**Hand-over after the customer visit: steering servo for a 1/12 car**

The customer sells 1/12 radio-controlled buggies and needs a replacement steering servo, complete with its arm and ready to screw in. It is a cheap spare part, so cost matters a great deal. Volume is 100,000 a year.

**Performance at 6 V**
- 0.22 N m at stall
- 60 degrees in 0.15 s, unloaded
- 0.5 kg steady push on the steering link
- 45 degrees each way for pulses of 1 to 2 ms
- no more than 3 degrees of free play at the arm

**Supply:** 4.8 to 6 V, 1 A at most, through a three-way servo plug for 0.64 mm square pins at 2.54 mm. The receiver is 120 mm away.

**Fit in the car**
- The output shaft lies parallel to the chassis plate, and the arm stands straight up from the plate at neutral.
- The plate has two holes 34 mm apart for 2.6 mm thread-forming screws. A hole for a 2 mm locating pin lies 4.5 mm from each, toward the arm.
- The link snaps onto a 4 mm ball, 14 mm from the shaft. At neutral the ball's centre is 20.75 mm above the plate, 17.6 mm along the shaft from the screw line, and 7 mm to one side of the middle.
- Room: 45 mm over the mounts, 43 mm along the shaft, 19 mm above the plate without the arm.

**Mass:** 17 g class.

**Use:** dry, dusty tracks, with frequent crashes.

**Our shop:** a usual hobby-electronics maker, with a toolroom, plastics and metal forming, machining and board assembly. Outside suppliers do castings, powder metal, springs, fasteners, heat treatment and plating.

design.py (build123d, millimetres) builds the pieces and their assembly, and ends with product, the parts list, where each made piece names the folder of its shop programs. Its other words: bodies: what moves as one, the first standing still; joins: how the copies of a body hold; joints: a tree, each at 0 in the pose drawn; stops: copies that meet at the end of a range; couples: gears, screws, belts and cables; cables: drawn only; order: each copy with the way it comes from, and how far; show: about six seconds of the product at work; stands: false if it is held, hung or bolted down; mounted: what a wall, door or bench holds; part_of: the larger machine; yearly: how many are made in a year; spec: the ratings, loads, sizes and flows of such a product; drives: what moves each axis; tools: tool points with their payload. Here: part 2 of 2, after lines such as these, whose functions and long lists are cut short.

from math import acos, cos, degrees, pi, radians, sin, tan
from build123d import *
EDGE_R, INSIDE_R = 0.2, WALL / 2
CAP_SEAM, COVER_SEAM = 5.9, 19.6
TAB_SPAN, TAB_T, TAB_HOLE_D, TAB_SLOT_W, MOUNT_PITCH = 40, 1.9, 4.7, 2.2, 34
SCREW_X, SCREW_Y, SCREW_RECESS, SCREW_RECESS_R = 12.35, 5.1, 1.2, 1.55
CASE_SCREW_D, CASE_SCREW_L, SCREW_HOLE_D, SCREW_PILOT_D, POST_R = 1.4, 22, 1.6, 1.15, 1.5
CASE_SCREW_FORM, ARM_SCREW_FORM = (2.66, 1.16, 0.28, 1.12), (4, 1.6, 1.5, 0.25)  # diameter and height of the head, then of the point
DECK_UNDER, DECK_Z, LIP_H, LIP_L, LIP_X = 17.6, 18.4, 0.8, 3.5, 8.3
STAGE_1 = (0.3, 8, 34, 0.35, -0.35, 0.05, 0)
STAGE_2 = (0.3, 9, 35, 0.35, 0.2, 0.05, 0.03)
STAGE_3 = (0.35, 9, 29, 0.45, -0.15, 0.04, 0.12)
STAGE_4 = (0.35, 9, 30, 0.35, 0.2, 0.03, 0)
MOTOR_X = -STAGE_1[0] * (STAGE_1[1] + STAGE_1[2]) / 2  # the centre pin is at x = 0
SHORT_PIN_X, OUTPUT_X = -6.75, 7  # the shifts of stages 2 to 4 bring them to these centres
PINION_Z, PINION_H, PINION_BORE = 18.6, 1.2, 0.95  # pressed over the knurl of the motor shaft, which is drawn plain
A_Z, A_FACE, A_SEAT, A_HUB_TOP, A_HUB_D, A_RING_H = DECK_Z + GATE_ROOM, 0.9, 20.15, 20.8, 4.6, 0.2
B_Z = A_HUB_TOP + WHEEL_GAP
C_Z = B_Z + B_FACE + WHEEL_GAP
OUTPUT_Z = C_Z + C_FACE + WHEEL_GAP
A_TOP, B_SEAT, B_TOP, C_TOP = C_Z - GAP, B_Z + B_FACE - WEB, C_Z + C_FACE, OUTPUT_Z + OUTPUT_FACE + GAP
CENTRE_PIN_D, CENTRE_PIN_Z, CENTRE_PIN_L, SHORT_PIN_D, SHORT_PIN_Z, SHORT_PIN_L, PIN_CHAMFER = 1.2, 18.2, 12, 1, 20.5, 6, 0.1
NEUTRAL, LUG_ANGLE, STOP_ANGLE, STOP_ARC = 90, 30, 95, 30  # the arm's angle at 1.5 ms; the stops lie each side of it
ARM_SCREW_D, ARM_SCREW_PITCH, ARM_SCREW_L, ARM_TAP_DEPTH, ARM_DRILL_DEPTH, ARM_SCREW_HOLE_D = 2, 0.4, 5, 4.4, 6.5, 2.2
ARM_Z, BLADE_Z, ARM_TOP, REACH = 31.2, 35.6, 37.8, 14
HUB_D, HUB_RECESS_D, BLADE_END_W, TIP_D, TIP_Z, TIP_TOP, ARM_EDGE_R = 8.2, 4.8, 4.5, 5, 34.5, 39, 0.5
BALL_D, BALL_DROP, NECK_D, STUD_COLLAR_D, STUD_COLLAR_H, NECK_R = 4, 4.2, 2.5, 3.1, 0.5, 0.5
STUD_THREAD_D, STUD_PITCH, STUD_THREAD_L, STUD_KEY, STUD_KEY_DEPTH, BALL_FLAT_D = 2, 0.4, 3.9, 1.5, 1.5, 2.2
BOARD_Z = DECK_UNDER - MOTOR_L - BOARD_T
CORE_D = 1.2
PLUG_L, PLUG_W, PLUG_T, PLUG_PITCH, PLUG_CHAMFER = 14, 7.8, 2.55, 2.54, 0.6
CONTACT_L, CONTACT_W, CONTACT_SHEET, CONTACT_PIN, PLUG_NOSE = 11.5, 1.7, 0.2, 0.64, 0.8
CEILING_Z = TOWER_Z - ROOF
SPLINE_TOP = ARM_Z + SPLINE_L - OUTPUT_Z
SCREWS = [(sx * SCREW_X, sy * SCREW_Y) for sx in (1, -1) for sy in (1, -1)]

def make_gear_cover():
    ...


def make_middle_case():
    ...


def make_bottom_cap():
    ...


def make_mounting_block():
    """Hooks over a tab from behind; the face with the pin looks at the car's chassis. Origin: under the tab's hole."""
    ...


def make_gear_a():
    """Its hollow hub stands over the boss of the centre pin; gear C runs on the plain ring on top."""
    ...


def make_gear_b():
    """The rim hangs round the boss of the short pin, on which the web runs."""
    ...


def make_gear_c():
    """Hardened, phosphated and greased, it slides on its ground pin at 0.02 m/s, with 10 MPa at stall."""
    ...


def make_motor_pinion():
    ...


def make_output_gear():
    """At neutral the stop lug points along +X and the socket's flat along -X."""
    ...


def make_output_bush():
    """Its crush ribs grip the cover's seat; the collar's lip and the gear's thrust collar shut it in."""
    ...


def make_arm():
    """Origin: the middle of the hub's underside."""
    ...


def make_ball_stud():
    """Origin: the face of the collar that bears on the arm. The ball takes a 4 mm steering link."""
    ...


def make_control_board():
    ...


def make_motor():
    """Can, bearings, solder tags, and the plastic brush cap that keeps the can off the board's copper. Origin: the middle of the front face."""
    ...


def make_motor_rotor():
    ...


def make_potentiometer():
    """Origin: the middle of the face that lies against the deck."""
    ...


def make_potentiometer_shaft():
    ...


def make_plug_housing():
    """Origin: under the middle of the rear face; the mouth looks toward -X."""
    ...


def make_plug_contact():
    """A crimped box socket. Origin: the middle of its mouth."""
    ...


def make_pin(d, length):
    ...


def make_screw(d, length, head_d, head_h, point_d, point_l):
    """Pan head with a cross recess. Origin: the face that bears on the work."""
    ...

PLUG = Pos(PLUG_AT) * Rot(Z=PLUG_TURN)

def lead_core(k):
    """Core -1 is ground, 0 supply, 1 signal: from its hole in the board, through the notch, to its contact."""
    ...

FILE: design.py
if __name__ == "__main__":
    block, case_screw, contact = make_mounting_block(), make_screw(CASE_SCREW_D, CASE_SCREW_L, *CASE_SCREW_FORM), make_plug_contact()
    assembly = Compound(children=[
        Location() * make_middle_case(),  # Middle case-1
        Location() * make_gear_cover(),  # Gear cover-1
        Location() * make_bottom_cap(),  # Bottom cap-1
        *[Location((x, y, SCREW_RECESS), (180, 0, 0)) * case_screw for x, y in SCREWS],  # Case screw
        *[Location((side * MOUNT_PITCH / 2, 0, COVER_SEAM)) * block for side in (-1, 1)],  # Mounting block
        Location((MOTOR_X, 0, DECK_UNDER)) * make_motor(),  # Motor-1
        Location((MOTOR_X, 0, DECK_UNDER)) * make_motor_rotor(),  # Motor rotor-1
        Location((MOTOR_X, 0, PINION_Z)) * make_motor_pinion(),  # Motor pinion-1
        Location((0, 0, CENTRE_PIN_Z)) * make_pin(CENTRE_PIN_D, CENTRE_PIN_L),  # Centre pin-1
        Location((SHORT_PIN_X, 0, SHORT_PIN_Z)) * make_pin(SHORT_PIN_D, SHORT_PIN_L),  # Short pin-1
        Location((0, 0, A_Z)) * make_gear_a(),  # Gear A-1
        Location((SHORT_PIN_X, 0, B_Z)) * make_gear_b(),  # Gear B-1
        Location((0, 0, C_Z)) * make_gear_c(),  # Gear C-1
        Location((OUTPUT_X, 0, OUTPUT_Z)) * make_output_gear(),  # Output gear-1
        Location((OUTPUT_X, 0, CEILING_Z)) * make_output_bush(),  # Output bush-1
        Location((OUTPUT_X, 0, DECK_UNDER)) * make_potentiometer(),  # Potentiometer-1
        Location((OUTPUT_X, 0, DECK_UNDER), (0, 0, -NEUTRAL)) * make_potentiometer_shaft(),  # Potentiometer shaft-1
        Location((0, 0, BOARD_Z)) * make_control_board(),  # Control board-1
        Location((OUTPUT_X, 0, ARM_Z)) * make_arm(),  # Arm-1
        Location((OUTPUT_X, 0, BLADE_Z)) * make_screw(ARM_SCREW_D, ARM_SCREW_L, *ARM_SCREW_FORM),  # Arm screw-1
        Location((OUTPUT_X + REACH, 0, TIP_Z)) * make_ball_stud(),  # Ball stud-1
        PLUG * make_plug_housing(),  # Plug housing-1
        *[PLUG * Location((PLUG_NOSE - PLUG_L, k * PLUG_PITCH, PLUG_T / 2)) * contact for k in (-1, 0, 1)],  # Plug contact
    ])

MOTOR_STALL, MOTOR_RATED, MOTOR_AMPS, MOTOR_RPM, VOLTS, STAGE_EFFICIENCY = 0.0019, 0.00065, 0.65, 15000, 6, 0.9
STAGES = (STAGE_1, STAGE_2, STAGE_3, STAGE_4)
RATIOS = [wheel / pinion for _, pinion, wheel, *_ in STAGES]
RATIO = RATIOS[0] * RATIOS[1] * RATIOS[2] * RATIOS[3]
TORQUE_GAIN = RATIO * STAGE_EFFICIENCY ** len(STAGES)
STALL_TORQUE = round(MOTOR_STALL * TORQUE_GAIN, 2)
MOTOR = f"brushed DC motor 12 x 10 x 15, {VOLTS} V, {MOTOR_RPM} rpm, {MOTOR_AMPS} A at stall, knurled 1 mm shaft, plastic brush cap proud of the can"
POTENTIOMETER = "servo potentiometer 5k, 8 x 8, 270 degrees, flatted 1.5 mm shaft, long solder legs"
GEAR_PIN = "hardened and ground gear pin, 60 HRC, flat ends,"
SERVO_PLUG = "supply and signal plug, JR servo type, 3 sockets at 2.54 mm, 6 V 3 A"
CORE_COLOURS = {-1: "#6b4638", 0: "#cf2e22", 1: "#e2b422"}  # brown, red, yellow
BLACK, Z_AXIS, BELOW = "#1c1c1e plastic", [0, 0, 1], [0, 0, -1]

product = {
    "name": "Steering servo with ball-stud arm",
    "yearly": 100000,
    "part_of": "1/12 radio-controlled car",
    "stands": False,
    "mounted": ["Mounting block-1", "Mounting block-2"],  # screwed to the car's chassis plate
    "pieces": {
        "Middle case": {"folder": "middle_case", "material": "PA6-GF30", "finish": BLACK},
        "Gear cover": {"folder": "gear_cover", "material": "PA6-GF30", "finish": BLACK},
        "Bottom cap": {"folder": "bottom_cap", "material": "PA6-GF30", "finish": BLACK},
        "Mounting block": {"folder": "mounting_block", "material": "PA6-GF30", "finish": "#262628 plastic"},
        "Motor pinion": {"folder": "motor_pinion", "material": "brass C360", "finish": "brass"},
        "Gear A": {"folder": "gear_a", "material": "PA6", "finish": "white plastic"},
        "Gear B": {"folder": "gear_b", "material": "acetal (POM)", "finish": "#e6e0cc plastic"},
        "Gear C": {"folder": "gear_c", "material": "alloy steel 42CrMo4", "finish": "blackened steel"},
        "Output gear": {"folder": "output_gear", "material": "alloy steel 42CrMo4", "finish": "blackened steel",
                        "threads": [{"male": False, "d": ARM_SCREW_D, "pitch": ARM_SCREW_PITCH, "from": [0, 0, SPLINE_TOP],
                                     "to": [0, 0, SPLINE_TOP - ARM_TAP_DEPTH]}]},
        "Output bush": {"folder": "output_bush", "material": "acetal (POM)", "finish": "white plastic"},
        "Arm": {"folder": "arm", "material": "acetal (POM)", "finish": "#ececea plastic",
                "threads": [{"male": False, "d": STUD_THREAD_D, "pitch": STUD_PITCH,
                             "from": [REACH, 0, TIP_Z - ARM_Z], "to": [REACH, 0, TIP_TOP - EDGE_R - ARM_Z]}]},
        "Ball stud": {"folder": "ball_stud", "material": "cold-heading steel C10C", "finish": "nickel",
                      "threads": [{"male": True, "d": STUD_THREAD_D, "pitch": STUD_PITCH,
                                   "from": [0, 0, STUD_PITCH], "to": [0, 0, STUD_THREAD_L]}]},
        "Control board": {"folder": "control_board", "material": "FR4", "finish": "green"},
        "Case screw": {"bought": f"TAPPING {CASE_SCREW_D}x{CASE_SCREW_L}"},
        "Arm screw": {"bought": f"ISO7045 M{ARM_SCREW_D}x{ARM_SCREW_L}", "finish": "nickel"},
        "Centre pin": {"bought": f"{GEAR_PIN} {CENTRE_PIN_D} x {CENTRE_PIN_L}", "material": "bearing steel 100Cr6", "finish": "steel"},
        "Short pin": {"bought": f"{GEAR_PIN} {SHORT_PIN_D} x {SHORT_PIN_L}", "material": "bearing steel 100Cr6", "finish": "steel"},
        "Motor": {"bought": MOTOR, "material": "steel", "finish": "zinc steel", "grams": 3.9},
        "Motor rotor": {"bought": MOTOR, "material": "steel", "finish": "copper", "grams": 1.6},
        "Potentiometer": {"bought": POTENTIOMETER, "material": "PBT-GF30", "finish": "black plastic", "grams": 0.5},
        "Potentiometer shaft": {"bought": POTENTIOMETER, "material": "brass", "finish": "brass", "grams": 0.3},
        "Plug housing": {"bought": SERVO_PLUG, "material": "PA6", "finish": "#2c2c2e plastic", "grams": 0.25},
        "Plug contact": {"bought": SERVO_PLUG, "material": "phosphor bronze", "finish": "brass", "grams": 0.07},
    },
    "bodies": {
        "frame": ["Middle case-1"],
        "output": ["Output gear-1", "Arm-1", "Arm screw-1", "Ball stud-1", "Potentiometer shaft-1"],
        "gear C": ["Gear C-1"],
        "gear B": ["Gear B-1"],
        "gear A": ["Gear A-1"],
        "rotor": ["Motor rotor-1", "Motor pinion-1"],
    },
    "joins": [
        ["Motor pinion-1", "Motor rotor-1", "press"],
        ["Motor-1", "Middle case-1", "glue"],
        ["Centre pin-1", "Middle case-1", "press"],
        ["Short pin-1", "Middle case-1", "press"],
        ["Control board-1", "Motor-1", "solder"],
        ["Control board-1", "Potentiometer-1", "solder"],
        ["Output gear-1", "Potentiometer shaft-1", "glue"],  # a drop of removable retaining compound takes the play off the flat
        ["Output bush-1", "Gear cover-1", "press"],
        ["Mounting block-1", "Gear cover-1", "snap"],
        ["Mounting block-2", "Gear cover-1", "snap"],
    ],
    "joints": [
        {"name": "steering", "type": "hinge", "on": "frame", "moves": "output", "at": [OUTPUT_X, 0, CEILING_Z], "axis": Z_AXIS,
         "range": [NEUTRAL - STOP_ANGLE, NEUTRAL + STOP_ANGLE]},
        {"name": "gear C", "type": "hinge", "on": "frame", "moves": "gear C", "at": [0, 0, C_Z], "axis": Z_AXIS},
        {"name": "gear B", "type": "hinge", "on": "frame", "moves": "gear B", "at": [SHORT_PIN_X, 0, B_SEAT], "axis": Z_AXIS},
        {"name": "gear A", "type": "hinge", "on": "frame", "moves": "gear A", "at": [0, 0, A_SEAT], "axis": Z_AXIS},
        {"name": "rotor", "type": "hinge", "on": "frame", "moves": "rotor", "at": [MOTOR_X, 0, DECK_UNDER], "axis": Z_AXIS},
    ],
    "stops": [{"joint": "steering", "at": NEUTRAL + side * STOP_ANGLE, "between": ["Output gear-1", "Gear cover-1"]} for side in (-1, 1)],
    "couples": [
        {"follows": "gear C", "drive": "steering", "ratio": -RATIOS[3], "between": ["Gear C-1", "Output gear-1"]},
        {"follows": "gear B", "drive": "gear C", "ratio": -RATIOS[2], "between": ["Gear B-1", "Gear C-1"]},
        {"follows": "gear A", "drive": "gear B", "ratio": -RATIOS[1], "between": ["Gear A-1", "Gear B-1"]},
        {"follows": "rotor", "drive": "gear A", "ratio": -RATIOS[0], "between": ["Motor pinion-1", "Gear A-1"]},
    ],
    "drives": [{"joint": "steering", "by": ["Motor-1", "Motor rotor-1"], "rated": round(MOTOR_RATED * TORQUE_GAIN, 3), "peak": STALL_TORQUE,
                "speed": round(MOTOR_RPM * 6 / RATIO), "brake": False}],
    "tools": [{"on": "Ball stud-1", "at": [OUTPUT_X + REACH, 0, TIP_Z - BALL_DROP], "payload_kg": 0.5}],  # the rated push on the link
    # Supply: 4.8 to 6 V, 1 A at most, from the car's receiver through the plug; red is plus, brown is ground.
    # Logic rail: 3.3 V, 5 mA, from regulator U2 on the board.
    # Motor: 0.65 A at stall, from the interlocked bridge Q1 to Q6 (5 A; drives, brakes or coasts), by its two tags soldered into the board.
    # Potentiometer: across the logic rail, wiper to the converter of controller U1, by its three legs soldered into the board.
    # Command: pulses on the yellow core to U1, timed by resonator Y1 to 0.5%. 1.5 ms is neutral; 1 to 2 ms turn the arm
    # 45 degrees each way, 0.8 to 2.2 ms turn it 60. U1 switches the motor off when the pulses cease or it has stalled for 3 s.
    # No holding brake and no stop button.
    "cables": [{"d": CORE_D, "finish": f"{colour} plastic", "through": lead_core(k)} for k, colour in CORE_COLOURS.items()],
    "order": [
        {"put": ["Middle case-1"]},
        {"put": ["Centre pin-1", "Short pin-1"], "from": Z_AXIS, "travel": 12},
        # Motor, potentiometer and lead are soldered to the board in a jig, from its open underside, and go in as one
        {"group": "motor", "steps": [{"put": ["Motor-1", "Motor rotor-1"]}, {"put": ["Motor pinion-1"], "from": Z_AXIS, "travel": 4}]},
        {"group": "electrics", "steps": [{"put": ["Control board-1"]}, {"put": ["@motor"], "from": Z_AXIS, "travel": 4},
                                         {"put": ["Potentiometer-1", "Potentiometer shaft-1"], "from": Z_AXIS, "travel": 4}]},
        {"put": ["@electrics"], "from": BELOW, "travel": 26},
        # The plug comes crimped on its lead
        {"put": ["Plug housing-1", "Plug contact-1", "Plug contact-2", "Plug contact-3"], "from": Z_AXIS, "travel": 10},
        # From here the case stands on its cap, whose prop holds the potentiometer up against the deck
        {"put": ["Bottom cap-1"], "from": BELOW, "travel": 14},
        # Pins, bores, cradle, bush and teeth are greased as they go together
        {"put": ["Gear A-1"], "from": Z_AXIS, "travel": 13},
        {"put": ["Gear B-1"], "from": Z_AXIS, "travel": 10},
        {"put": ["Gear C-1"], "from": Z_AXIS, "travel": 8},
        # The potentiometer's flat sets the stop lug; the gear drops on by its own weight
        {"put": ["Output gear-1"], "from": Z_AXIS, "travel": 8},
        {"group": "cover", "steps": [{"put": ["Gear cover-1"]}, {"put": ["Output bush-1"], "from": BELOW, "travel": 12}]},
        {"put": ["@cover"], "from": Z_AXIS, "travel": 16},
        {"put": [f"Case screw-{n}" for n in range(1, 5)], "from": BELOW, "travel": 25},
        {"put": ["Mounting block-1", "Mounting block-2"], "from": [0, 1, 0], "travel": 17},
        # On test the arm is set square to the broad face, and U1 stores that reading of the wiper as neutral
        {"group": "arm", "steps": [{"put": ["Arm-1"]}, {"put": ["Ball stud-1"], "from": BELOW, "travel": 8}]},
        {"put": ["@arm"], "from": Z_AXIS, "travel": 7},
        {"put": ["Arm screw-1"], "from": Z_AXIS, "travel": 10},
    ],
    "show": [
        {"move": {"steering": NEUTRAL}, "seconds": 0.8},
        {"move": {"steering": NEUTRAL + 45}, "seconds": 0.6},
        {"move": {"steering": NEUTRAL - 45}, "seconds": 1},
        {"move": {"steering": NEUTRAL}, "seconds": 0.6},
        {"move": {"steering": NEUTRAL + 60}, "seconds": 0.9},
        {"move": {"steering": NEUTRAL - 60}, "seconds": 1.3},
        {"move": {"steering": NEUTRAL}, "seconds": 0.8},
    ],
    "spec": {
        "grams": 17,
        "volts": VOLTS,
        "watts": round(VOLTS * MOTOR_AMPS, 1),
        "size": [None, None, 38],
        "loads": [{"joint": "steering", "newton_metres": STALL_TORQUE},
                  *[{"on": "Ball stud-1", "newtons": round(1000 * STALL_TORQUE / REACH), "way": way} for way in ([0, 1, 0], [1, 0, 0])]],
    },
}
